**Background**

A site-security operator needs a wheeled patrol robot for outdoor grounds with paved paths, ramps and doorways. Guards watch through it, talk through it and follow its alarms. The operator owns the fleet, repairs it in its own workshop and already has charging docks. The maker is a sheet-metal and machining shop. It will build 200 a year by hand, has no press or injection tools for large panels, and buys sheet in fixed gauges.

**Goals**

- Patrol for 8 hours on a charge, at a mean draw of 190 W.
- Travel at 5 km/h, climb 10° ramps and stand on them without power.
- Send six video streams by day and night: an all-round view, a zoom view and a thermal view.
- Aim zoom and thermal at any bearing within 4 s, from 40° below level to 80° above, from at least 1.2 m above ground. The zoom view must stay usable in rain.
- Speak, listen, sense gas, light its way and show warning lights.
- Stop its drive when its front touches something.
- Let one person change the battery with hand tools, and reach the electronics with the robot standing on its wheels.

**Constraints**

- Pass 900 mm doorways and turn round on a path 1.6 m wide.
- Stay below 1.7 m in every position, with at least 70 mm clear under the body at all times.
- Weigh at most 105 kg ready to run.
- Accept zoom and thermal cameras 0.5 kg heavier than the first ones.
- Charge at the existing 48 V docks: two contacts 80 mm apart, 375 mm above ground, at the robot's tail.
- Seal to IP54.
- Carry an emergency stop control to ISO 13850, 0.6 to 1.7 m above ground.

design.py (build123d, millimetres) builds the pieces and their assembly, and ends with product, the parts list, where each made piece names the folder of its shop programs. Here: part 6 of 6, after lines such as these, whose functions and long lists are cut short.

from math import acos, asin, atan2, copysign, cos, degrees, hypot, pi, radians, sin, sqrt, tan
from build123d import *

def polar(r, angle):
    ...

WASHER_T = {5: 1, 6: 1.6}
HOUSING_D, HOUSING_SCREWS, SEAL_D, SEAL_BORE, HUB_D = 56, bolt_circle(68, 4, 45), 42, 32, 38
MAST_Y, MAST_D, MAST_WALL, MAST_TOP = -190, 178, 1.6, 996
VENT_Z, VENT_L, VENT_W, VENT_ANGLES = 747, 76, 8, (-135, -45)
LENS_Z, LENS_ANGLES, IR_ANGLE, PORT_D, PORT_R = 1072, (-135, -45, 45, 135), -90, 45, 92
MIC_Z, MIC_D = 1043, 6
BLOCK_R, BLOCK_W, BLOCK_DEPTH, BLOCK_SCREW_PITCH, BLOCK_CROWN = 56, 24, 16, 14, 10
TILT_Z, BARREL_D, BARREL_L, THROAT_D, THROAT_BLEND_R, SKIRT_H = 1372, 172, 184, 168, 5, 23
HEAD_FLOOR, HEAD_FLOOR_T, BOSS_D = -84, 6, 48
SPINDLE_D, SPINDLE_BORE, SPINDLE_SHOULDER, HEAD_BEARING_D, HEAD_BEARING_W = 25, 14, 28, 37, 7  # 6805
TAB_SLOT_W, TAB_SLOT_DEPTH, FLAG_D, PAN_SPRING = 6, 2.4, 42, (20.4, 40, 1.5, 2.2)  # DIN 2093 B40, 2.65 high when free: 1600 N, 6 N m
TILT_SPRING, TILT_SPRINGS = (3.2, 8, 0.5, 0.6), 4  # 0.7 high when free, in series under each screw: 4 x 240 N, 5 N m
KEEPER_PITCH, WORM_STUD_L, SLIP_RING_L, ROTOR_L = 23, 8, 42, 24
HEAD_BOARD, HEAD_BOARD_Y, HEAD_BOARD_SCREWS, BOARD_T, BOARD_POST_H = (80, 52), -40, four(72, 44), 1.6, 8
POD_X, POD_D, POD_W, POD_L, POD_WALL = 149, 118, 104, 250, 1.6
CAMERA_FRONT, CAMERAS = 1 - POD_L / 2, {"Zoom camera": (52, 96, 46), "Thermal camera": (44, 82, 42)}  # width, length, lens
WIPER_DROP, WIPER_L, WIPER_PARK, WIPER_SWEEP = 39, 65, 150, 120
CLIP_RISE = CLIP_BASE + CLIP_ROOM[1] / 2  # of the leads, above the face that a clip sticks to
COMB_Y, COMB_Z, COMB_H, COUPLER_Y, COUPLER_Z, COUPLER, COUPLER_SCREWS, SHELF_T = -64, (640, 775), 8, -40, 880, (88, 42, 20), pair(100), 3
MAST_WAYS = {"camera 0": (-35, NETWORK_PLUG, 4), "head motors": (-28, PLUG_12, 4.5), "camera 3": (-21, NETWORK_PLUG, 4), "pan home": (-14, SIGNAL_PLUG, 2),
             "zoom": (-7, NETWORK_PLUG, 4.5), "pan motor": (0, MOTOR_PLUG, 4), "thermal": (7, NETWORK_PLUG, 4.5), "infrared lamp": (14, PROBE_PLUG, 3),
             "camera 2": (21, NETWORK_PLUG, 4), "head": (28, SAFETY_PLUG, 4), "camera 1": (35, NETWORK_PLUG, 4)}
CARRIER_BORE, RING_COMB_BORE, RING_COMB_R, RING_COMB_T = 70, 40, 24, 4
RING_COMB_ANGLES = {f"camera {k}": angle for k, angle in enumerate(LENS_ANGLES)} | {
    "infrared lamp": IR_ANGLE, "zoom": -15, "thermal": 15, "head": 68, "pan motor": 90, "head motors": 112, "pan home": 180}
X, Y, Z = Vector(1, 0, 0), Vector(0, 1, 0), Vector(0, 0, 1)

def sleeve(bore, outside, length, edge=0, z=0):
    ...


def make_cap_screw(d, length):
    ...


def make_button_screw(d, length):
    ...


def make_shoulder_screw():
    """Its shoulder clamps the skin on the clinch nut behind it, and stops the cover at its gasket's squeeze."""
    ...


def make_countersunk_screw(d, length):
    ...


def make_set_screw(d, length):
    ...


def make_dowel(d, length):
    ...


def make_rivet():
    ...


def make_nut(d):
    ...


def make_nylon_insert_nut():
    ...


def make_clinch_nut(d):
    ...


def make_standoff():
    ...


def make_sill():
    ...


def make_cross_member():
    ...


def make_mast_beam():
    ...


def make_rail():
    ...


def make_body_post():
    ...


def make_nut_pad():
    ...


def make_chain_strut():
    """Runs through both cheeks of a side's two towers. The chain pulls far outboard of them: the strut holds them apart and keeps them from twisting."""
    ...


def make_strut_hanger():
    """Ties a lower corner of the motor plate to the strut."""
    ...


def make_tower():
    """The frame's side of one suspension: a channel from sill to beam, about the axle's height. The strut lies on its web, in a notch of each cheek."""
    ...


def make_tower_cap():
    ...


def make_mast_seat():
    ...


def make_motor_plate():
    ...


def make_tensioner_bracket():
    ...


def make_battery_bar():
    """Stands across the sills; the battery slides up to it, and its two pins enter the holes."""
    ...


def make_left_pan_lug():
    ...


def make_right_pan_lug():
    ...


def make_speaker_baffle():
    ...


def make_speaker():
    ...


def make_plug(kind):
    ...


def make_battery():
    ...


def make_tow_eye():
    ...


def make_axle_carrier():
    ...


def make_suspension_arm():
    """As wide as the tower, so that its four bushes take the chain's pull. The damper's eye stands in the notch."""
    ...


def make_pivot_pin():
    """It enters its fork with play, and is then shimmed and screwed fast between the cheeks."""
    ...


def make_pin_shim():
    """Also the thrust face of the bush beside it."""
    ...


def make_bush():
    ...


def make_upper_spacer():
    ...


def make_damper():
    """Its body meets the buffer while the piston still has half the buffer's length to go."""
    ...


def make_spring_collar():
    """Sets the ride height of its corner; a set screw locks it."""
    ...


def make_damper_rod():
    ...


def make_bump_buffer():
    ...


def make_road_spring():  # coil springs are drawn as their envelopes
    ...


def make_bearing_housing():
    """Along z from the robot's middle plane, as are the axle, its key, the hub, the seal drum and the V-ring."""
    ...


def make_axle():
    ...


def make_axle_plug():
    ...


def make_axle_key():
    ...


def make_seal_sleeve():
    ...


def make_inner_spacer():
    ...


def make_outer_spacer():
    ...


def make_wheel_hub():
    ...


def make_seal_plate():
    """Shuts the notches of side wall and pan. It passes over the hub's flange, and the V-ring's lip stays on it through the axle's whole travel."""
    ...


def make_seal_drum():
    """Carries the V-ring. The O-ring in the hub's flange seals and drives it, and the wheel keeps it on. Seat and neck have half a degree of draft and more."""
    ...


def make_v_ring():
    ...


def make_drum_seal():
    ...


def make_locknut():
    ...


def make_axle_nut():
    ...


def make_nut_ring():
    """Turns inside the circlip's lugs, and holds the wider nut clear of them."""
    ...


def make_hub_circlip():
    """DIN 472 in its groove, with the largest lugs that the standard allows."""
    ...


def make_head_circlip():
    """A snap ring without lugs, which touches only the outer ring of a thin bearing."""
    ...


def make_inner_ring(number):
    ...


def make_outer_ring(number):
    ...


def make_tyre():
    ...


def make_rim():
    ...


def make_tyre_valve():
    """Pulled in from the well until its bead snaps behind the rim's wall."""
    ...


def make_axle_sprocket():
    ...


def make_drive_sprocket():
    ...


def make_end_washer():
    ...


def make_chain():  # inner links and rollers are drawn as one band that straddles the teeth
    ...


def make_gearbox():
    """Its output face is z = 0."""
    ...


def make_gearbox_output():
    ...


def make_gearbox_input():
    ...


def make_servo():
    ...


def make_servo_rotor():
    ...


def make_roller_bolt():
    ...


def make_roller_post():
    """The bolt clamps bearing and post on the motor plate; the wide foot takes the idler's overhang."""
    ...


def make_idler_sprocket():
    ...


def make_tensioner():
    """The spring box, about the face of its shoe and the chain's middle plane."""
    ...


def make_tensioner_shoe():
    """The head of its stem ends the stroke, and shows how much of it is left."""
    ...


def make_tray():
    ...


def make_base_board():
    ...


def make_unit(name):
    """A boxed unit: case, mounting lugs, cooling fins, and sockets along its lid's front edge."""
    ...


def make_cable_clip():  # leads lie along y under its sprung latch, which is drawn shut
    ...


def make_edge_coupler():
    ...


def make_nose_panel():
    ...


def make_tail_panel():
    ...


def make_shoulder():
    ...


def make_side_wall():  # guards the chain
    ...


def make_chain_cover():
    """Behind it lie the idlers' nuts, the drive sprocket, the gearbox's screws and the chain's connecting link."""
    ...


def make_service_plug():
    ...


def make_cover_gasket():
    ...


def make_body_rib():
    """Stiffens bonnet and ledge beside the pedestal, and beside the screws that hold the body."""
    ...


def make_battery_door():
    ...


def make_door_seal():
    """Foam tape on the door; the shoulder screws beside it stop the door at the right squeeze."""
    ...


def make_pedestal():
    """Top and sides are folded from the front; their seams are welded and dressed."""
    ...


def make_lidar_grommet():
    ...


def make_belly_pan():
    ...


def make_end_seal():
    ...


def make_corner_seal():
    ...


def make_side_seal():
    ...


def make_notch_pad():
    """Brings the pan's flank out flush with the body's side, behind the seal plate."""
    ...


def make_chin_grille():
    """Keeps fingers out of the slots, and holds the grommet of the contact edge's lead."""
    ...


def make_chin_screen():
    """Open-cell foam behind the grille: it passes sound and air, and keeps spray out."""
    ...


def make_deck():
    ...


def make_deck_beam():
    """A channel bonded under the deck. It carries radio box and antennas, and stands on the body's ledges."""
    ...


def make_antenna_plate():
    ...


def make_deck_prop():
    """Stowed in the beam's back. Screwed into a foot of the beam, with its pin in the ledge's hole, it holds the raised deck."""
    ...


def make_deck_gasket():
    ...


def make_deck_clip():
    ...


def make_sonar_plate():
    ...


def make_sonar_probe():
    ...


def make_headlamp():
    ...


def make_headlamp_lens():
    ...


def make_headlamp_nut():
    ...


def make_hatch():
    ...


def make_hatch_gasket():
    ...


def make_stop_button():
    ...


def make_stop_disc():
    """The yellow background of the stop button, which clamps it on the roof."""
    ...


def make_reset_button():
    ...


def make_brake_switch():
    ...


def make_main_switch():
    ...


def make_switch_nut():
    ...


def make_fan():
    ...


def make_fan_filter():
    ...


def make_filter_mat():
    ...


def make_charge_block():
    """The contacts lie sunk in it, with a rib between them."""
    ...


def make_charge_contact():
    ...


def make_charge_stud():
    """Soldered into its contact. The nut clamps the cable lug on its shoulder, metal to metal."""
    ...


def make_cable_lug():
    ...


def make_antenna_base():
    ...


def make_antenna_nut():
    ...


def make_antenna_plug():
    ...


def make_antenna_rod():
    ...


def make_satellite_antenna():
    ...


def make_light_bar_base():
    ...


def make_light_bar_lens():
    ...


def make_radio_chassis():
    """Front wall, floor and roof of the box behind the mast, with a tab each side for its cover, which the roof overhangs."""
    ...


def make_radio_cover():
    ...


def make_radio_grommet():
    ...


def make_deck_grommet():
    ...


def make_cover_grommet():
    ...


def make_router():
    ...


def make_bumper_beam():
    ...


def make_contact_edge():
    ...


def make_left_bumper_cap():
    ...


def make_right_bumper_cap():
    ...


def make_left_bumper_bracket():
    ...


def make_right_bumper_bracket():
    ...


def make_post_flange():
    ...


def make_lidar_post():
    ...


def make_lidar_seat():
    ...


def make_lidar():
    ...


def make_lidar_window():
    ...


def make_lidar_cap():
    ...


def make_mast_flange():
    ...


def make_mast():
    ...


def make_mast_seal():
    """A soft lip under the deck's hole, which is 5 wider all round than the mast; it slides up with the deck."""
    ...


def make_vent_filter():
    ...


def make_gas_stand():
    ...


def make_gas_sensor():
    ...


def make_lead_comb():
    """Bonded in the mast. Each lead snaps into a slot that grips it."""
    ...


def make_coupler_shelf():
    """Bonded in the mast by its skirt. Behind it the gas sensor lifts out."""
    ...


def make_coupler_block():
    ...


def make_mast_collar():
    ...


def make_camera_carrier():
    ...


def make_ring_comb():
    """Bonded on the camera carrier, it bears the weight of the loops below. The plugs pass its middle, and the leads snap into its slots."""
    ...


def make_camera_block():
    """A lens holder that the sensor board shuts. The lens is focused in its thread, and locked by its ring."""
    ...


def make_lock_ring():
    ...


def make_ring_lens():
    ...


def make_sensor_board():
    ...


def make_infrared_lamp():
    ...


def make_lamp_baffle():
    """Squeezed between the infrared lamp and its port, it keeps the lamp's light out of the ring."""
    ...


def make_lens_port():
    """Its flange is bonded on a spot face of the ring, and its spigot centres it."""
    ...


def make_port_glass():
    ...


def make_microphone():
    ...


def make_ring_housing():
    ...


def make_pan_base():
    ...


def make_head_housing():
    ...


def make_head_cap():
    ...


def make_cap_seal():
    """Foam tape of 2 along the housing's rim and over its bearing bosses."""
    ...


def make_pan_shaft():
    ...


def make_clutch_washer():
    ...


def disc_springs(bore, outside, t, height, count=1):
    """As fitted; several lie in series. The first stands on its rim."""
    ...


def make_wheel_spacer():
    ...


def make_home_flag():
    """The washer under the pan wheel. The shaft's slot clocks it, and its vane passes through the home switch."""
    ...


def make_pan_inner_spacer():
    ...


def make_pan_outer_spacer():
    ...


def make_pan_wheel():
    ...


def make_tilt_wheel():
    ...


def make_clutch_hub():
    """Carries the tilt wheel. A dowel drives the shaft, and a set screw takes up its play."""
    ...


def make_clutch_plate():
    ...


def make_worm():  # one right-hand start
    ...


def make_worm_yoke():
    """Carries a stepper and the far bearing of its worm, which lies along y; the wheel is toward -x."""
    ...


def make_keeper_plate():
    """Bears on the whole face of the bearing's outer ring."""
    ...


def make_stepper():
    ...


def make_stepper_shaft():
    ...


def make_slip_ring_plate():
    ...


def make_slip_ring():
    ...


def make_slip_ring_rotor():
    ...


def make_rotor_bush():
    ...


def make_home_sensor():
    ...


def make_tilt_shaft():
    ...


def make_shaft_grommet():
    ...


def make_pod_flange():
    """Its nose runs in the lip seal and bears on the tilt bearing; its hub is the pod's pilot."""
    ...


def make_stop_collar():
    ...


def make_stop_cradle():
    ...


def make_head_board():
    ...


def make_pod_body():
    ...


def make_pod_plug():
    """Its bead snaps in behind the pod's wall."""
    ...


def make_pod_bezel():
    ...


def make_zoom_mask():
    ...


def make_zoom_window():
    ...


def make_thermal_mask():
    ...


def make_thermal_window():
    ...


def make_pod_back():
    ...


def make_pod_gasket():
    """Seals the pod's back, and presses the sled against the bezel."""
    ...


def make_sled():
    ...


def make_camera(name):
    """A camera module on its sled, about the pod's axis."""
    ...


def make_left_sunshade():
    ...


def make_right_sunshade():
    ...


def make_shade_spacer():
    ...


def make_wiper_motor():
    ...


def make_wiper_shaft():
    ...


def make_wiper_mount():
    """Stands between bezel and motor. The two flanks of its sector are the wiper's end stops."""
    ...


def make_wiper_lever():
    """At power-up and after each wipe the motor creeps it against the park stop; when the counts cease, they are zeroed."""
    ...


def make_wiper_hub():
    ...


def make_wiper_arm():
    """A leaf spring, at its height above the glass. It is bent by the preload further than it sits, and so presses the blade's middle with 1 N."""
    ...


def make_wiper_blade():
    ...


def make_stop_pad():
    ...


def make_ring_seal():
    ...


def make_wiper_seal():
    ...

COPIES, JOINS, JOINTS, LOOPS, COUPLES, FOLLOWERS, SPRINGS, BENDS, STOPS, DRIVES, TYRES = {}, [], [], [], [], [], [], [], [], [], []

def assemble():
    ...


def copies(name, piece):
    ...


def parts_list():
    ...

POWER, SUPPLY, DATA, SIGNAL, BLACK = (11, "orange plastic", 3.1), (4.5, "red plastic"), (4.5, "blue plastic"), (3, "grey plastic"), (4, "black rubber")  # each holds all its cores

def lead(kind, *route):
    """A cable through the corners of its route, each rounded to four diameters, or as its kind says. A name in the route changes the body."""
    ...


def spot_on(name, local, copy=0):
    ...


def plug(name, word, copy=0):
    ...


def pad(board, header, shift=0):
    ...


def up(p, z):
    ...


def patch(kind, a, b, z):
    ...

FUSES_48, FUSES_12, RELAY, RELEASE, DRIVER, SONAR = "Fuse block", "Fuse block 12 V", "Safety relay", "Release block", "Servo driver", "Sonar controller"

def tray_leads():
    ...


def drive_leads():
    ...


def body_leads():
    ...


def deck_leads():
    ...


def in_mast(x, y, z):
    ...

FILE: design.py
def mast_leads():
    def climb(start, drop, z, x, y, low):
        """Down before the tray, under the middle beam and into the mast."""
        return *up(start, z), *up(Vector(drop, -90, low), z)[::-1], in_mast(x, y, low)

    def to_coupler(way, finish, start, drop, z, low):
        """Up through the combs."""
        x, _, d = MAST_WAYS[way]
        end = plug("Coupler in", way)
        return lead((d, finish), *climb(start, drop, z, x, -20, low), in_mast(x, -20, 490), *up(in_mast(x, COMB_Y, 590), COMB_Z[1] + 20), end - Z * 12, end)

    def from_coupler(way, finish, z, *route):
        """Round a loop of 250, which lets the ring be lifted to reach the plugs, and up through the ring comb to z."""
        start = plug("Coupler out", way)
        loop = [(start.X, start.Y + back, COUPLER_Z + rise) for back, rise in ((0, 70), (44, 70), (44, -55), (88, -55), (88, 60))]
        return lead((MAST_WAYS[way][2], finish), start, *loop, *up(in_mast(*polar(RING_COMB_R, RING_COMB_ANGLES[way]), MAST_TOP + 10), z), *route)

    board, gas_z, gas_y = "Base board", VENT_Z - 28, 28 - CLIP_RISE
    red, blue, grey, black = (kind[1] for kind in (SUPPLY, DATA, SIGNAL, BLACK))
    leads = [lead(SUPPLY, *climb(plug(FUSES_12, "mast"), 116, 538, 5, gas_y, 432), in_mast(5, gas_y, gas_z)),
             lead(SIGNAL, *climb(pad(board, "bus", -1.6), -100, 496, -5, gas_y, 432), in_mast(-5, gas_y, gas_z)),
             patch(BLACK, in_mast(MAST_WAYS["head"][0], 14, VENT_Z + 28), plug("Coupler in", "head"), VENT_Z + 55)]
    for port, way in enumerate(("camera 0", "camera 3", "zoom", "thermal", "camera 2", "camera 1"), 3):
        leads.append(to_coupler(way, blue, plug("Network switch", port), 53 + 7 * port, 550, 424))
    for way, shift, drop, z, low in (("head motors", -2.5, -74, 498, 406), ("pan home", 0, -68, 501, 406), ("pan motor", 0, -62, 504, 406), ("infrared lamp", 0, -84, 512, 414)):
        leads.append(to_coupler(way, {"head motors": red, "pan motor": black}.get(way, grey), pad(board, way, shift), drop, z, low))

    ring_z, motor, sensor = spot_on("Slip ring", (0, 0, -SLIP_RING_L)).Z, spot_on("Stepper", (-26, 0, -29)), spot_on("Home sensor", (-6, 0, 5))
    for way, finish, angle in (("zoom", blue, -60), ("thermal", blue, 10), ("head", black, 80), ("head motors", red, 150)):
        end = in_mast(*polar(6, angle), ring_z)
        leads.append(from_coupler(way, finish, LENS_Z - 10, end - Z * 30, end))
    leads += [from_coupler(f"camera {k}", blue, LENS_Z, spot_on("Sensor board", (0, 0, 6), k)) for k in range(len(LENS_ANGLES))]
    leads += [from_coupler("infrared lamp", grey, LENS_Z, spot_on("Infrared lamp", (0, 0, -BLOCK_DEPTH - 4))),
              from_coupler("pan home", grey, ring_z - 12, *up(sensor - X * 14, ring_z - 12)[::-1], sensor),
              from_coupler("pan motor", black, ring_z - 18, *up(motor - X * 22, ring_z - 18)[::-1], motor)]
    between, eye = (IR_ANGLE + LENS_ANGLES[1]) / 2, spot_on("Sensor board", (0, -10, BOARD_T), 1)
    leads.append(lead((1.5, grey), spot_on("Microphone", (0, 0, 0)), in_mast(0, -80, MIC_Z), in_mast(*polar(74, between), MIC_Z), in_mast(*polar(36, between), MIC_Z + 8),
                      in_mast(*polar(36, LENS_ANGLES[1]), eye.Z), eye))
    return leads

def head_leads():
    rotor, board, low = spot_on("Slip ring rotor", (0, 0, ROTOR_L)), "Head board", TILT_Z + HEAD_FLOOR + 24
    motor, sensor = spot_on("Stepper", (-26, 0, -29), 1), spot_on("Home sensor", (6, 0, 7), 1)
    thin = (2.5, SIGNAL[1])
    leads = [lead(thin, "head", *up(rotor + Vector(x, -2.8), low + dz), *up(pad(board, header), low + dz)[::-1]) for x, dz, header in ((-1.4, 3, "supply"), (1.4, 0, "motor supply"))]
    leads += [lead(thin, "head", *up(motor, motor.Z + 14), *up(Vector(14, motor.Y, low), motor.Z + 14)[::-1], in_mast(14, 4, low), *up(pad(board, "tilt motor", 3), low)[::-1]),
              lead((2, SIGNAL[1]), "head", sensor, sensor + X * 20, *up(pad(board, "home switch"), sensor.Z)[::-1])]

    def through_shaft(x, y, side):
        """Round a service loop that gives the tilt its slack, up into the shaft, and along it to a pod."""
        return in_mast(x or 6, 50, TILT_Z - 34), "pods", in_mast(x, y, TILT_Z - 34), in_mast(x, y, TILT_Z + 2), in_mast(side * POD_X, y, TILT_Z + 2)

    for side, name in zip((-1, 1), CAMERAS):
        x, y = -1.8 * side, 1.6
        leads.append(lead((3.2, DATA[1]), "head", *up(rotor + Vector(x, y), low - 4), in_mast(x, 50, low - 4), *through_shaft(x, y, side), plug(name, "lead")))
    wiper = plug("Wiper motor", "lead")
    leads.append(lead(thin, "head", *up(pad(board, "wiper"), low + 4), in_mast(6, 50, low + 4), *through_shaft(0, -3, -1)[:-1], *up(in_mast(24 - POD_X, -3, wiper.Z), TILT_Z + 2)[::-1], wiper + Y * 30, wiper))
    return leads


if __name__ == "__main__":
    order = assemble()
    assembly = Compound(children=[
        *copies("Sill", make_sill()),  # Sill
        *copies("Cross member", make_cross_member()),  # Cross member
        *copies("Tower", make_tower()),  # Tower
        *copies("Tower cap", make_tower_cap()),  # Tower cap
        *copies("Rail", make_rail()),  # Rail
        *copies("Mast beam", make_mast_beam()),  # Mast beam
        *copies("Battery bar", make_battery_bar()),  # Battery bar
        *copies("Left pan lug", make_left_pan_lug()),  # Left pan lug
        *copies("Right pan lug", make_right_pan_lug()),  # Right pan lug
        *copies("Strut hanger", make_strut_hanger()),  # Strut hanger
        *copies("Motor plate", make_motor_plate()),  # Motor plate
        *copies("Tensioner bracket", make_tensioner_bracket()),  # Tensioner bracket
        *copies("Chain strut", make_chain_strut()),  # Chain strut
        *copies("Nut pad", make_nut_pad()),  # Nut pad
        *copies("Body post", make_body_post()),  # Body post
        *copies("Mast seat", make_mast_seat()),  # Mast seat
        *copies("Speaker baffle", make_speaker_baffle()),  # Speaker baffle
        *copies("Axle", make_axle()),  # Axle
        *copies("Axle plug", make_axle_plug()),  # Axle plug
        *copies("Axle key", make_axle_key()),  # Axle key
        *copies("Wheel hub", make_wheel_hub()),  # Wheel hub
        *copies("Seal plate", make_seal_plate()),  # Seal plate
        *copies("Seal drum", make_seal_drum()),  # Seal drum
        *copies("V-ring", make_v_ring()),  # V-ring
        *copies("Drum seal", make_drum_seal()),  # Drum seal
        *copies("Axle sprocket", make_axle_sprocket()),  # Axle sprocket
        *copies("Seal sleeve", make_seal_sleeve()),  # Seal sleeve
        *copies("Bearing housing", make_bearing_housing()),  # Bearing housing
        *copies("Inner spacer", make_inner_spacer()),  # Inner spacer
        *copies("Outer spacer", make_outer_spacer()),  # Outer spacer
        *copies("Axle carrier", make_axle_carrier()),  # Axle carrier
        *copies("Bush", make_bush()),  # Bush
        *copies("Locknut", make_locknut()),  # Locknut
        *copies("Axle nut", make_axle_nut()),  # Axle nut
        *copies("Nut ring", make_nut_ring()),  # Nut ring
        *copies("Damper", make_damper()),  # Damper
        *copies("Damper rod", make_damper_rod()),  # Damper rod
        *copies("Bump buffer", make_bump_buffer()),  # Bump buffer
        *copies("Road spring", make_road_spring()),  # Road spring
        *copies("Spring collar", make_spring_collar()),  # Spring collar
        *copies("Upper spacer", make_upper_spacer()),  # Upper spacer
        *copies("Pivot pin", make_pivot_pin()),  # Pivot pin
        *copies("Pin shim", make_pin_shim()),  # Pin shim
        *copies("Suspension arm", make_suspension_arm()),  # Suspension arm
        *copies("Gearbox", make_gearbox()),  # Gearbox
        *copies("Gearbox output", make_gearbox_output()),  # Gearbox output
        *copies("Gearbox input", make_gearbox_input()),  # Gearbox input
        *copies("Servo", make_servo()),  # Servo
        *copies("Servo rotor", make_servo_rotor()),  # Servo rotor
        *copies("Plug", make_plug("Plug")),  # Plug
        *copies("Power plug", make_plug("Power plug")),  # Power plug
        *copies("Charge plug", make_plug("Charge plug")),  # Charge plug
        *copies("Motor plug", make_plug("Motor plug")),  # Motor plug
        *copies("Plug 48 V", make_plug("Plug 48 V")),  # Plug 48 V
        *copies("Plug 24 V", make_plug("Plug 24 V")),  # Plug 24 V
        *copies("Plug 12 V", make_plug("Plug 12 V")),  # Plug 12 V
        *copies("Network plug", make_plug("Network plug")),  # Network plug
        *copies("Encoder plug", make_plug("Encoder plug")),  # Encoder plug
        *copies("Safety plug", make_plug("Safety plug")),  # Safety plug
        *copies("Probe plug", make_plug("Probe plug")),  # Probe plug
        *copies("Coaxial plug", make_plug("Coaxial plug")),  # Coaxial plug
        *copies("Micro plug", make_plug("Micro plug")),  # Micro plug
        *copies("Cable clip", make_cable_clip()),  # Cable clip
        *copies("Drive sprocket", make_drive_sprocket()),  # Drive sprocket
        *copies("End washer", make_end_washer()),  # End washer
        *copies("Roller bolt", make_roller_bolt()),  # Roller bolt
        *copies("Roller post", make_roller_post()),  # Roller post
        *copies("Idler sprocket", make_idler_sprocket()),  # Idler sprocket
        *copies("Tensioner", make_tensioner()),  # Tensioner
        *copies("Tensioner shoe", make_tensioner_shoe()),  # Tensioner shoe
        *copies("Chain", make_chain()),  # Chain
        *copies("Tray", make_tray()),  # Tray
        *copies("Standoff", make_standoff()),  # Standoff
        *copies("Base board", make_base_board()),  # Base board
        *copies("Computer", make_unit("Computer")),  # Computer
        *copies("Servo driver", make_unit("Servo driver")),  # Servo driver
        *copies("Converter 24 V", make_unit("Converter 24 V")),  # Converter 24 V
        *copies("Converter 12 V", make_unit("Converter 12 V")),  # Converter 12 V
        *copies("Contactor", make_unit("Contactor")),  # Contactor
        *copies("Safety relay", make_unit("Safety relay")),  # Safety relay
        *copies("Fuse block", make_unit("Fuse block")),  # Fuse block
        *copies("Network switch", make_unit("Network switch")),  # Network switch
        *copies("Amplifier", make_unit("Amplifier")),  # Amplifier
        *copies("Inertial unit", make_unit("Inertial unit")),  # Inertial unit
        *copies("Fuse block 12 V", make_unit("Fuse block 12 V")),  # Fuse block 12 V
        *copies("Sonar controller", make_unit("Sonar controller")),  # Sonar controller
        *copies("Charge guard", make_unit("Charge guard")),  # Charge guard
        *copies("Release block", make_unit("Release block")),  # Release block
        *copies("Battery", make_battery()),  # Battery
        *copies("Tow eye", make_tow_eye()),  # Tow eye
        *copies("Speaker", make_speaker()),  # Speaker
        *copies("Belly pan", make_belly_pan()),  # Belly pan
        *copies("Chin grille", make_chin_grille()),  # Chin grille
        *copies("Chin screen", make_chin_screen()),  # Chin screen
        *copies("Notch pad", make_notch_pad()),  # Notch pad
        *copies("Cover grommet", make_cover_grommet()),  # Cover grommet
        *copies("Left bumper bracket", make_left_bumper_bracket()),  # Left bumper bracket
        *copies("Right bumper bracket", make_right_bumper_bracket()),  # Right bumper bracket
        *copies("Bumper beam", make_bumper_beam()),  # Bumper beam
        *copies("Contact edge", make_contact_edge()),  # Contact edge
        *copies("Edge coupler", make_edge_coupler()),  # Edge coupler
        *copies("Left bumper cap", make_left_bumper_cap()),  # Left bumper cap
        *copies("Right bumper cap", make_right_bumper_cap()),  # Right bumper cap
        *copies("Mast flange", make_mast_flange()),  # Mast flange
        *copies("Mast", make_mast()),  # Mast
        *copies("Vent filter", make_vent_filter()),  # Vent filter
        *copies("Gas stand", make_gas_stand()),  # Gas stand
        *copies("Gas sensor", make_gas_sensor()),  # Gas sensor
        *copies("Lead comb", make_lead_comb()),  # Lead comb
        *copies("Coupler shelf", make_coupler_shelf()),  # Coupler shelf
        *copies("Coupler block", make_coupler_block()),  # Coupler block
        *copies("Side wall", make_side_wall()),  # Side wall
        *copies("Rivet", make_rivet()),  # Rivet
        *copies("Chain cover", make_chain_cover()),  # Chain cover
        *copies("Service plug", make_service_plug()),  # Service plug
        *copies("Cover gasket", make_cover_gasket()),  # Cover gasket
        *copies("Battery door", make_battery_door()),  # Battery door
        *copies("Door seal", make_door_seal()),  # Door seal
        *copies("Corner seal", make_corner_seal()),  # Corner seal
        *copies("Nose panel", make_nose_panel()),  # Nose panel
        *copies("Tail panel", make_tail_panel()),  # Tail panel
        *copies("Shoulder", make_shoulder()),  # Shoulder
        *copies("Pedestal", make_pedestal()),  # Pedestal
        *copies("Lidar grommet", make_lidar_grommet()),  # Lidar grommet
        *copies("Deck clip", make_deck_clip()),  # Deck clip
        *copies("Body rib", make_body_rib()),  # Body rib
        *copies("End seal", make_end_seal()),  # End seal
        *copies("Side seal", make_side_seal()),  # Side seal
        *copies("Sonar plate", make_sonar_plate()),  # Sonar plate
        *copies("Sonar probe", make_sonar_probe()),  # Sonar probe
        *copies("Headlamp", make_headlamp()),  # Headlamp
        *copies("Headlamp lens", make_headlamp_lens()),  # Headlamp lens
        *copies("Headlamp nut", make_headlamp_nut()),  # Headlamp nut
        *copies("Filter mat", make_filter_mat()),  # Filter mat
        *copies("Fan filter", make_fan_filter()),  # Fan filter
        *copies("Fan", make_fan()),  # Fan
        *copies("Charge block", make_charge_block()),  # Charge block
        *copies("Charge contact", make_charge_contact()),  # Charge contact
        *copies("Charge stud", make_charge_stud()),  # Charge stud
        *copies("Cable lug", make_cable_lug()),  # Cable lug
        *copies("Hatch", make_hatch()),  # Hatch
        *copies("Stop button", make_stop_button()),  # Stop button
        *copies("Stop disc", make_stop_disc()),  # Stop disc
        *copies("Reset button", make_reset_button()),  # Reset button
        *copies("Brake switch", make_brake_switch()),  # Brake switch
        *copies("Switch nut", make_switch_nut()),  # Switch nut
        *copies("Main switch", make_main_switch()),  # Main switch
        *copies("Hatch gasket", make_hatch_gasket()),  # Hatch gasket
        *copies("Shoulder screw", make_shoulder_screw()),  # Shoulder screw
        *copies("Post flange", make_post_flange()),  # Post flange
        *copies("Lidar post", make_lidar_post()),  # Lidar post
        *copies("Lidar seat", make_lidar_seat()),  # Lidar seat
        *copies("Lidar", make_lidar()),  # Lidar
        *copies("Lidar window", make_lidar_window()),  # Lidar window
        *copies("Lidar cap", make_lidar_cap()),  # Lidar cap
        *copies("Deck", make_deck()),  # Deck
        *copies("Deck beam", make_deck_beam()),  # Deck beam
        *copies("Antenna plate", make_antenna_plate()),  # Antenna plate
        *copies("Deck prop", make_deck_prop()),  # Deck prop
        *copies("Satellite antenna", make_satellite_antenna()),  # Satellite antenna
        *copies("Radio chassis", make_radio_chassis()),  # Radio chassis
        *copies("Router", make_router()),  # Router
        *copies("Radio cover", make_radio_cover()),  # Radio cover
        *copies("Radio grommet", make_radio_grommet()),  # Radio grommet
        *copies("Deck grommet", make_deck_grommet()),  # Deck grommet
        *copies("Mast seal", make_mast_seal()),  # Mast seal
        *copies("Antenna base", make_antenna_base()),  # Antenna base
        *copies("Antenna rod", make_antenna_rod()),  # Antenna rod
        *copies("Antenna nut", make_antenna_nut()),  # Antenna nut
        *copies("Antenna plug", make_antenna_plug()),  # Antenna plug
        *copies("Light bar base", make_light_bar_base()),  # Light bar base
        *copies("Red lens", make_light_bar_lens()),  # Red lens
        *copies("Blue lens", make_light_bar_lens()),  # Blue lens
        *copies("Deck gasket", make_deck_gasket()),  # Deck gasket
        *copies("Mast collar", make_mast_collar()),  # Mast collar
        *copies("Ring seal", make_ring_seal()),  # Ring seal
        *copies("Camera carrier", make_camera_carrier()),  # Camera carrier
        *copies("Ring comb", make_ring_comb()),  # Ring comb
        *copies("Camera block", make_camera_block()),  # Camera block
        *copies("Ring lens", make_ring_lens()),  # Ring lens
        *copies("Lock ring", make_lock_ring()),  # Lock ring
        *copies("Sensor board", make_sensor_board()),  # Sensor board
        *copies("Infrared lamp", make_infrared_lamp()),  # Infrared lamp
        *copies("Lamp baffle", make_lamp_baffle()),  # Lamp baffle
        *copies("Ring housing", make_ring_housing()),  # Ring housing
        *copies("Lens port", make_lens_port()),  # Lens port
        *copies("Port glass", make_port_glass()),  # Port glass
        *copies("Microphone", make_microphone()),  # Microphone
        *copies("Pan base", make_pan_base()),  # Pan base
        *copies("Pan inner spacer", make_pan_inner_spacer()),  # Pan inner spacer
        *copies("Pan outer spacer", make_pan_outer_spacer()),  # Pan outer spacer
        *copies("Pan shaft", make_pan_shaft()),  # Pan shaft
        *copies("Pan wheel", make_pan_wheel()),  # Pan wheel
        *copies("Clutch washer", make_clutch_washer()),  # Clutch washer
        *copies("Pan disc spring", disc_springs(*PAN_SPRING)),  # Pan disc spring
        *copies("Wheel spacer", make_wheel_spacer()),  # Wheel spacer
        *copies("Home flag", make_home_flag()),  # Home flag
        *copies("Stepper", make_stepper()),  # Stepper
        *copies("Stepper shaft", make_stepper_shaft()),  # Stepper shaft
        *copies("Worm", make_worm()),  # Worm
        *copies("Worm yoke", make_worm_yoke()),  # Worm yoke
        *copies("Keeper plate", make_keeper_plate()),  # Keeper plate
        *copies("Nylon insert nut", make_nylon_insert_nut()),  # Nylon insert nut
        *copies("Slip ring plate", make_slip_ring_plate()),  # Slip ring plate
        *copies("Home sensor", make_home_sensor()),  # Home sensor
        *copies("Slip ring", make_slip_ring()),  # Slip ring
        *copies("Slip ring rotor", make_slip_ring_rotor()),  # Slip ring rotor
        *copies("Rotor bush", make_rotor_bush()),  # Rotor bush
        *copies("Head housing", make_head_housing()),  # Head housing
        *copies("Head board", make_head_board()),  # Head board
        *copies("Stop cradle", make_stop_cradle()),  # Stop cradle
        *copies("Stop pad", make_stop_pad()),  # Stop pad
        *copies("Tilt wheel", make_tilt_wheel()),  # Tilt wheel
        *copies("Clutch hub", make_clutch_hub()),  # Clutch hub
        *copies("Clutch plate", make_clutch_plate()),  # Clutch plate
        *copies("Tilt disc springs", disc_springs(*TILT_SPRING, TILT_SPRINGS)),  # Tilt disc springs
        *copies("Stop collar", make_stop_collar()),  # Stop collar
        *copies("Tilt shaft", make_tilt_shaft()),  # Tilt shaft
        *copies("Shaft grommet", make_shaft_grommet()),  # Shaft grommet
        *copies("Cap seal", make_cap_seal()),  # Cap seal
        *copies("Head cap", make_head_cap()),  # Head cap
        *copies("Pod flange", make_pod_flange()),  # Pod flange
        *copies("Pod body", make_pod_body()),  # Pod body
        *copies("Pod plug", make_pod_plug()),  # Pod plug
        *copies("Sled", make_sled()),  # Sled
        *copies("Zoom camera", make_camera("Zoom camera")),  # Zoom camera
        *copies("Pod gasket", make_pod_gasket()),  # Pod gasket
        *copies("Pod back", make_pod_back()),  # Pod back
        *copies("Pod bezel", make_pod_bezel()),  # Pod bezel
        *copies("Wiper motor", make_wiper_motor()),  # Wiper motor
        *copies("Wiper shaft", make_wiper_shaft()),  # Wiper shaft
        *copies("Wiper lever", make_wiper_lever()),  # Wiper lever
        *copies("Wiper mount", make_wiper_mount()),  # Wiper mount
        *copies("Zoom mask", make_zoom_mask()),  # Zoom mask
        *copies("Wiper seal", make_wiper_seal()),  # Wiper seal
        *copies("Zoom window", make_zoom_window()),  # Zoom window
        *copies("Wiper arm", make_wiper_arm()),  # Wiper arm
        *copies("Wiper hub", make_wiper_hub()),  # Wiper hub
        *copies("Wiper blade", make_wiper_blade()),  # Wiper blade
        *copies("Shade spacer", make_shade_spacer()),  # Shade spacer
        *copies("Right sunshade", make_right_sunshade()),  # Right sunshade
        *copies("Thermal camera", make_camera("Thermal camera")),  # Thermal camera
        *copies("Thermal mask", make_thermal_mask()),  # Thermal mask
        *copies("Thermal window", make_thermal_window()),  # Thermal window
        *copies("Left sunshade", make_left_sunshade()),  # Left sunshade
        *copies("Rim", make_rim()),  # Rim
        *copies("Tyre", make_tyre()),  # Tyre
        *copies("Tyre valve", make_tyre_valve()),  # Tyre valve
        *copies("Button screw M3x6", make_button_screw(3, 6)),  # Button screw M3x6
        *copies("Button screw M3x8", make_button_screw(3, 8)),  # Button screw M3x8
        *copies("Button screw M4x8", make_button_screw(4, 8)),  # Button screw M4x8
        *copies("Button screw M4x10", make_button_screw(4, 10)),  # Button screw M4x10
        *copies("Button screw M4x16", make_button_screw(4, 16)),  # Button screw M4x16
        *copies("Button screw M4x40", make_button_screw(4, 40)),  # Button screw M4x40
        *copies("Button screw M5x8", make_button_screw(5, 8)),  # Button screw M5x8
        *copies("Button screw M5x12", make_button_screw(5, 12)),  # Button screw M5x12
        *copies("Button screw M5x16", make_button_screw(5, 16)),  # Button screw M5x16
        *copies("Button screw M6x10", make_button_screw(6, 10)),  # Button screw M6x10
        *copies("Button screw M6x12", make_button_screw(6, 12)),  # Button screw M6x12
        *copies("Button screw M6x16", make_button_screw(6, 16)),  # Button screw M6x16
        *copies("Circlip 37", make_head_circlip()),  # Circlip 37
        *copies("Circlip 47", make_hub_circlip()),  # Circlip 47
        *copies("Clinch nut M3", make_clinch_nut(3)),  # Clinch nut M3
        *copies("Clinch nut M4", make_clinch_nut(4)),  # Clinch nut M4
        *copies("Clinch nut M6", make_clinch_nut(6)),  # Clinch nut M6
        *copies("Countersunk screw M3x10", make_countersunk_screw(3, 10)),  # Countersunk screw M3x10
        *copies("Dowel 4x10", make_dowel(4, 10)),  # Dowel 4x10
        *copies("Dowel 4x12", make_dowel(4, 12)),  # Dowel 4x12
        *copies("Dowel 4x20", make_dowel(4, 20)),  # Dowel 4x20
        *copies("Head seal", sleeve(SPINDLE_SHOULDER, HEAD_BEARING_D, 4, 0.3)),  # Head seal
        *copies("Hub seal", sleeve(SEAL_BORE, SEAL_D, 7, 0.4)),  # Hub seal
        *copies("Inner ring 625", make_inner_ring("625")),  # Inner ring 625
        *copies("Inner ring 6005", make_inner_ring("6005")),  # Inner ring 6005
        *copies("Inner ring 6200", make_inner_ring("6200")),  # Inner ring 6200
        *copies("Inner ring 6805", make_inner_ring("6805")),  # Inner ring 6805
        *copies("Insert M3x6", sleeve(3, 4, 6, z=-6)),  # Insert M3x6
        *copies("Nut M3", make_nut(3)),  # Nut M3
        *copies("Nut M4", make_nut(4)),  # Nut M4
        *copies("Nut M6", make_nut(6)),  # Nut M6
        *copies("Nut M10", make_nut(10)),  # Nut M10
        *copies("Nut M16", make_nut(16)),  # Nut M16
        *copies("Outer ring 625", make_outer_ring("625")),  # Outer ring 625
        *copies("Outer ring 6005", make_outer_ring("6005")),  # Outer ring 6005
        *copies("Outer ring 6200", make_outer_ring("6200")),  # Outer ring 6200
        *copies("Outer ring 6805", make_outer_ring("6805")),  # Outer ring 6805
        *copies("Screw M2x6", make_cap_screw(2, 6)),  # Screw M2x6
        *copies("Screw M3x6", make_cap_screw(3, 6)),  # Screw M3x6
        *copies("Screw M3x8", make_cap_screw(3, 8)),  # Screw M3x8
        *copies("Screw M3x12", make_cap_screw(3, 12)),  # Screw M3x12
        *copies("Screw M3x16", make_cap_screw(3, 16)),  # Screw M3x16
        *copies("Screw M4x6", make_cap_screw(4, 6)),  # Screw M4x6
        *copies("Screw M4x8", make_cap_screw(4, 8)),  # Screw M4x8
        *copies("Screw M4x10", make_cap_screw(4, 10)),  # Screw M4x10
        *copies("Screw M4x12", make_cap_screw(4, 12)),  # Screw M4x12
        *copies("Screw M4x16", make_cap_screw(4, 16)),  # Screw M4x16
        *copies("Screw M4x50", make_cap_screw(4, 50)),  # Screw M4x50
        *copies("Screw M5x16", make_cap_screw(5, 16)),  # Screw M5x16
        *copies("Screw M6x10", make_cap_screw(6, 10)),  # Screw M6x10
        *copies("Screw M6x16", make_cap_screw(6, 16)),  # Screw M6x16
        *copies("Screw M6x40", make_cap_screw(6, 40)),  # Screw M6x40
        *copies("Screw M8x20", make_cap_screw(8, 20)),  # Screw M8x20
        *copies("Set screw M2x3", make_set_screw(2, 3)),  # Set screw M2x3
        *copies("Set screw M2x5", make_set_screw(2, 5)),  # Set screw M2x5
        *copies("Set screw M3x3", make_set_screw(3, 3)),  # Set screw M3x3
        *copies("Set screw M4x5", make_set_screw(4, 5)),  # Set screw M4x5
        *copies("Set screw M5x5", make_set_screw(5, 5)),  # Set screw M5x5
        *copies("Washer M5", sleeve(5.3, 10, WASHER_T[5])),  # Washer M5
        *copies("Washer M6", sleeve(6.4, 12, WASHER_T[6])),  # Washer M6
    ])

    bodies = {"frame": []}
    for piece, places in COPIES.items():
        for number, (_, body) in enumerate(places, 1):
            bodies.setdefault(body, []).append(f"{piece}-{number}")

    product = {
        "name": "Wheeled security patrol robot",
        "yearly": 200,
        "pieces": parts_list(),
        "bodies": bodies,
        "joins": JOINS,
        "joints": JOINTS,
        "loops": LOOPS,
        "stops": STOPS,
        "couples": COUPLES,
        "followers": FOLLOWERS,
        "springs": SPRINGS,
        "bends": BENDS,
        "drives": DRIVES,
        "rolls": {"along": [0, -1, 0], "wheels": TYRES},
        # The pods carry only their cameras; the payload is an allowance for heavier ones
        "tools": [{"on": name, "at": [x, MAST_Y - POD_L / 2, TILT_Z], "payload_kg": 0.5} for name, x in (("Zoom camera-1", -POD_X), ("Thermal camera-1", POD_X))],
        # Rails
        #   48 V, 50 A: battery (50 Ah, 60 A fuse) > main switch > fuse block > two contactors in series > a lead to each servo driver; orange, 2 x 6 mm2, 90 A plugs
        #   48 V, 20 A: charge contacts > charge guard (25 A fuse and ideal diode, so that the contacts are dead away from the dock) > battery; 4 mm2, 60 A plugs
        #   24 V, 5 A: fuse block (5 A) > converter > computer, and safety relay, which feeds the contactor coils and the drivers' logic; red, 2 x 1 mm2
        #   24 V, 1 A: the battery's reserve output, which outlasts its cut-off > main switch's auxiliary contact > brake switch > release block > stop button's third contact > release input of each driver; black
        #   12 V, 15 A: fuse block (5 A) > converter > 12 V fuse block > base board, sonar controller, network switch, router, amplifier, mast (3 to 7.5 A each); red, 2 x 1.5 mm2
        #   12 V, 3 A: 12 V fuse block > contact of the safety relay > base board (pan driver) > slip ring > head board (tilt and wiper drivers); red
        #   5 V, 0.05 A: a regulator on each board, for its controller and home sensor
        # Drives
        #   wheel servos (10.5 A, 16.6 A peak) and their spring-applied brakes: a servo driver each, orange 7 mm lead; encoders and Hall sensors: black lead to that driver
        #   pan stepper (1.3 A): base board A1, black lead up the mast; tilt stepper: head board A1; wiper motor and its encoder: head board U4, through the tilt shaft; grey leads
        #   the slip ring carries no motor phase: two Ethernet links 16, 12 V and RS-485 4, head motors' 12 V 2, of its 24 ways
        # Stop circuit, all black leads
        #   stop button (two channels) or bumper edge (8k2): the safety relay drops both contactors and the head motors' rail; all five drives die, the brakes close, video stays on
        #   after the stop button only the reset button arms it again, and only if both contactors' mirror contacts have closed
        #   after the bumper the computer may ask for power: the relay then bars both drivers' forward direction until the edge is free, so that the robot can only back off
        #   the brakes are free for pushing only while the brake switch's key is held against its spring; its two break contacts make the relay drop the contactors and refuse a reset
        #   letting go of the key, the stop button and the main switch each cut the release feed, and the brakes close
        # Sensors and fittings
        #   lidar, four ring cameras, zoom and thermal camera (through the slip ring), router: a port each of the network switch, blue Ethernet leads, which also feed the lidar and the cameras
        #   drivers, battery and sonar controller (CAN), safety relay, inertial unit (USB, with its 5 V), amplifier (audio), base board, gas sensor and head board (one RS-485 line): computer, grey leads
        #   eight sonar probes: a channel each of the sonar controller; satellite antenna: inertial unit, coaxial lead
        #   headlamps, light bar, two fans, infrared lamp (3.1 A together, 5 A fuse), pan home sensor: base board; tilt home sensor: head board; microphone: the front left camera; speakers: amplifier
        # Fixings and breaks
        #   clips hold the leads on body, frame and gas stand, and combs in mast and ring; body and deck unplug on the tray, ring and head at the coupler block,
        #   the pods at their cameras and wiper motor, the contact edge at its coupler
        "cables": tray_leads() + drive_leads() + body_leads() + deck_leads() + mast_leads() + head_leads(),
        "order": order,
        "show": [{"move": {"roll": 700, "pan": 50}, "seconds": 2},
                 {"move": {"pan": -130, "tilt": -25}, "seconds": 3},
                 {"move": {"pan": 0, "tilt": 50}, "seconds": 2.5},
                 {"light": True, "seconds": 0.5},
                 {"move": {"tilt": 0, "wiper": WIPER_SWEEP}, "seconds": 1.3},
                 {"move": {"roll": 0, "wiper": 0}, "seconds": 1.5}],
        "spec": {"grams": 80000, "size": [790, None, 1460], "volts": 48, "watts": 190, "run_hours": 8, "ip": 54},
    }
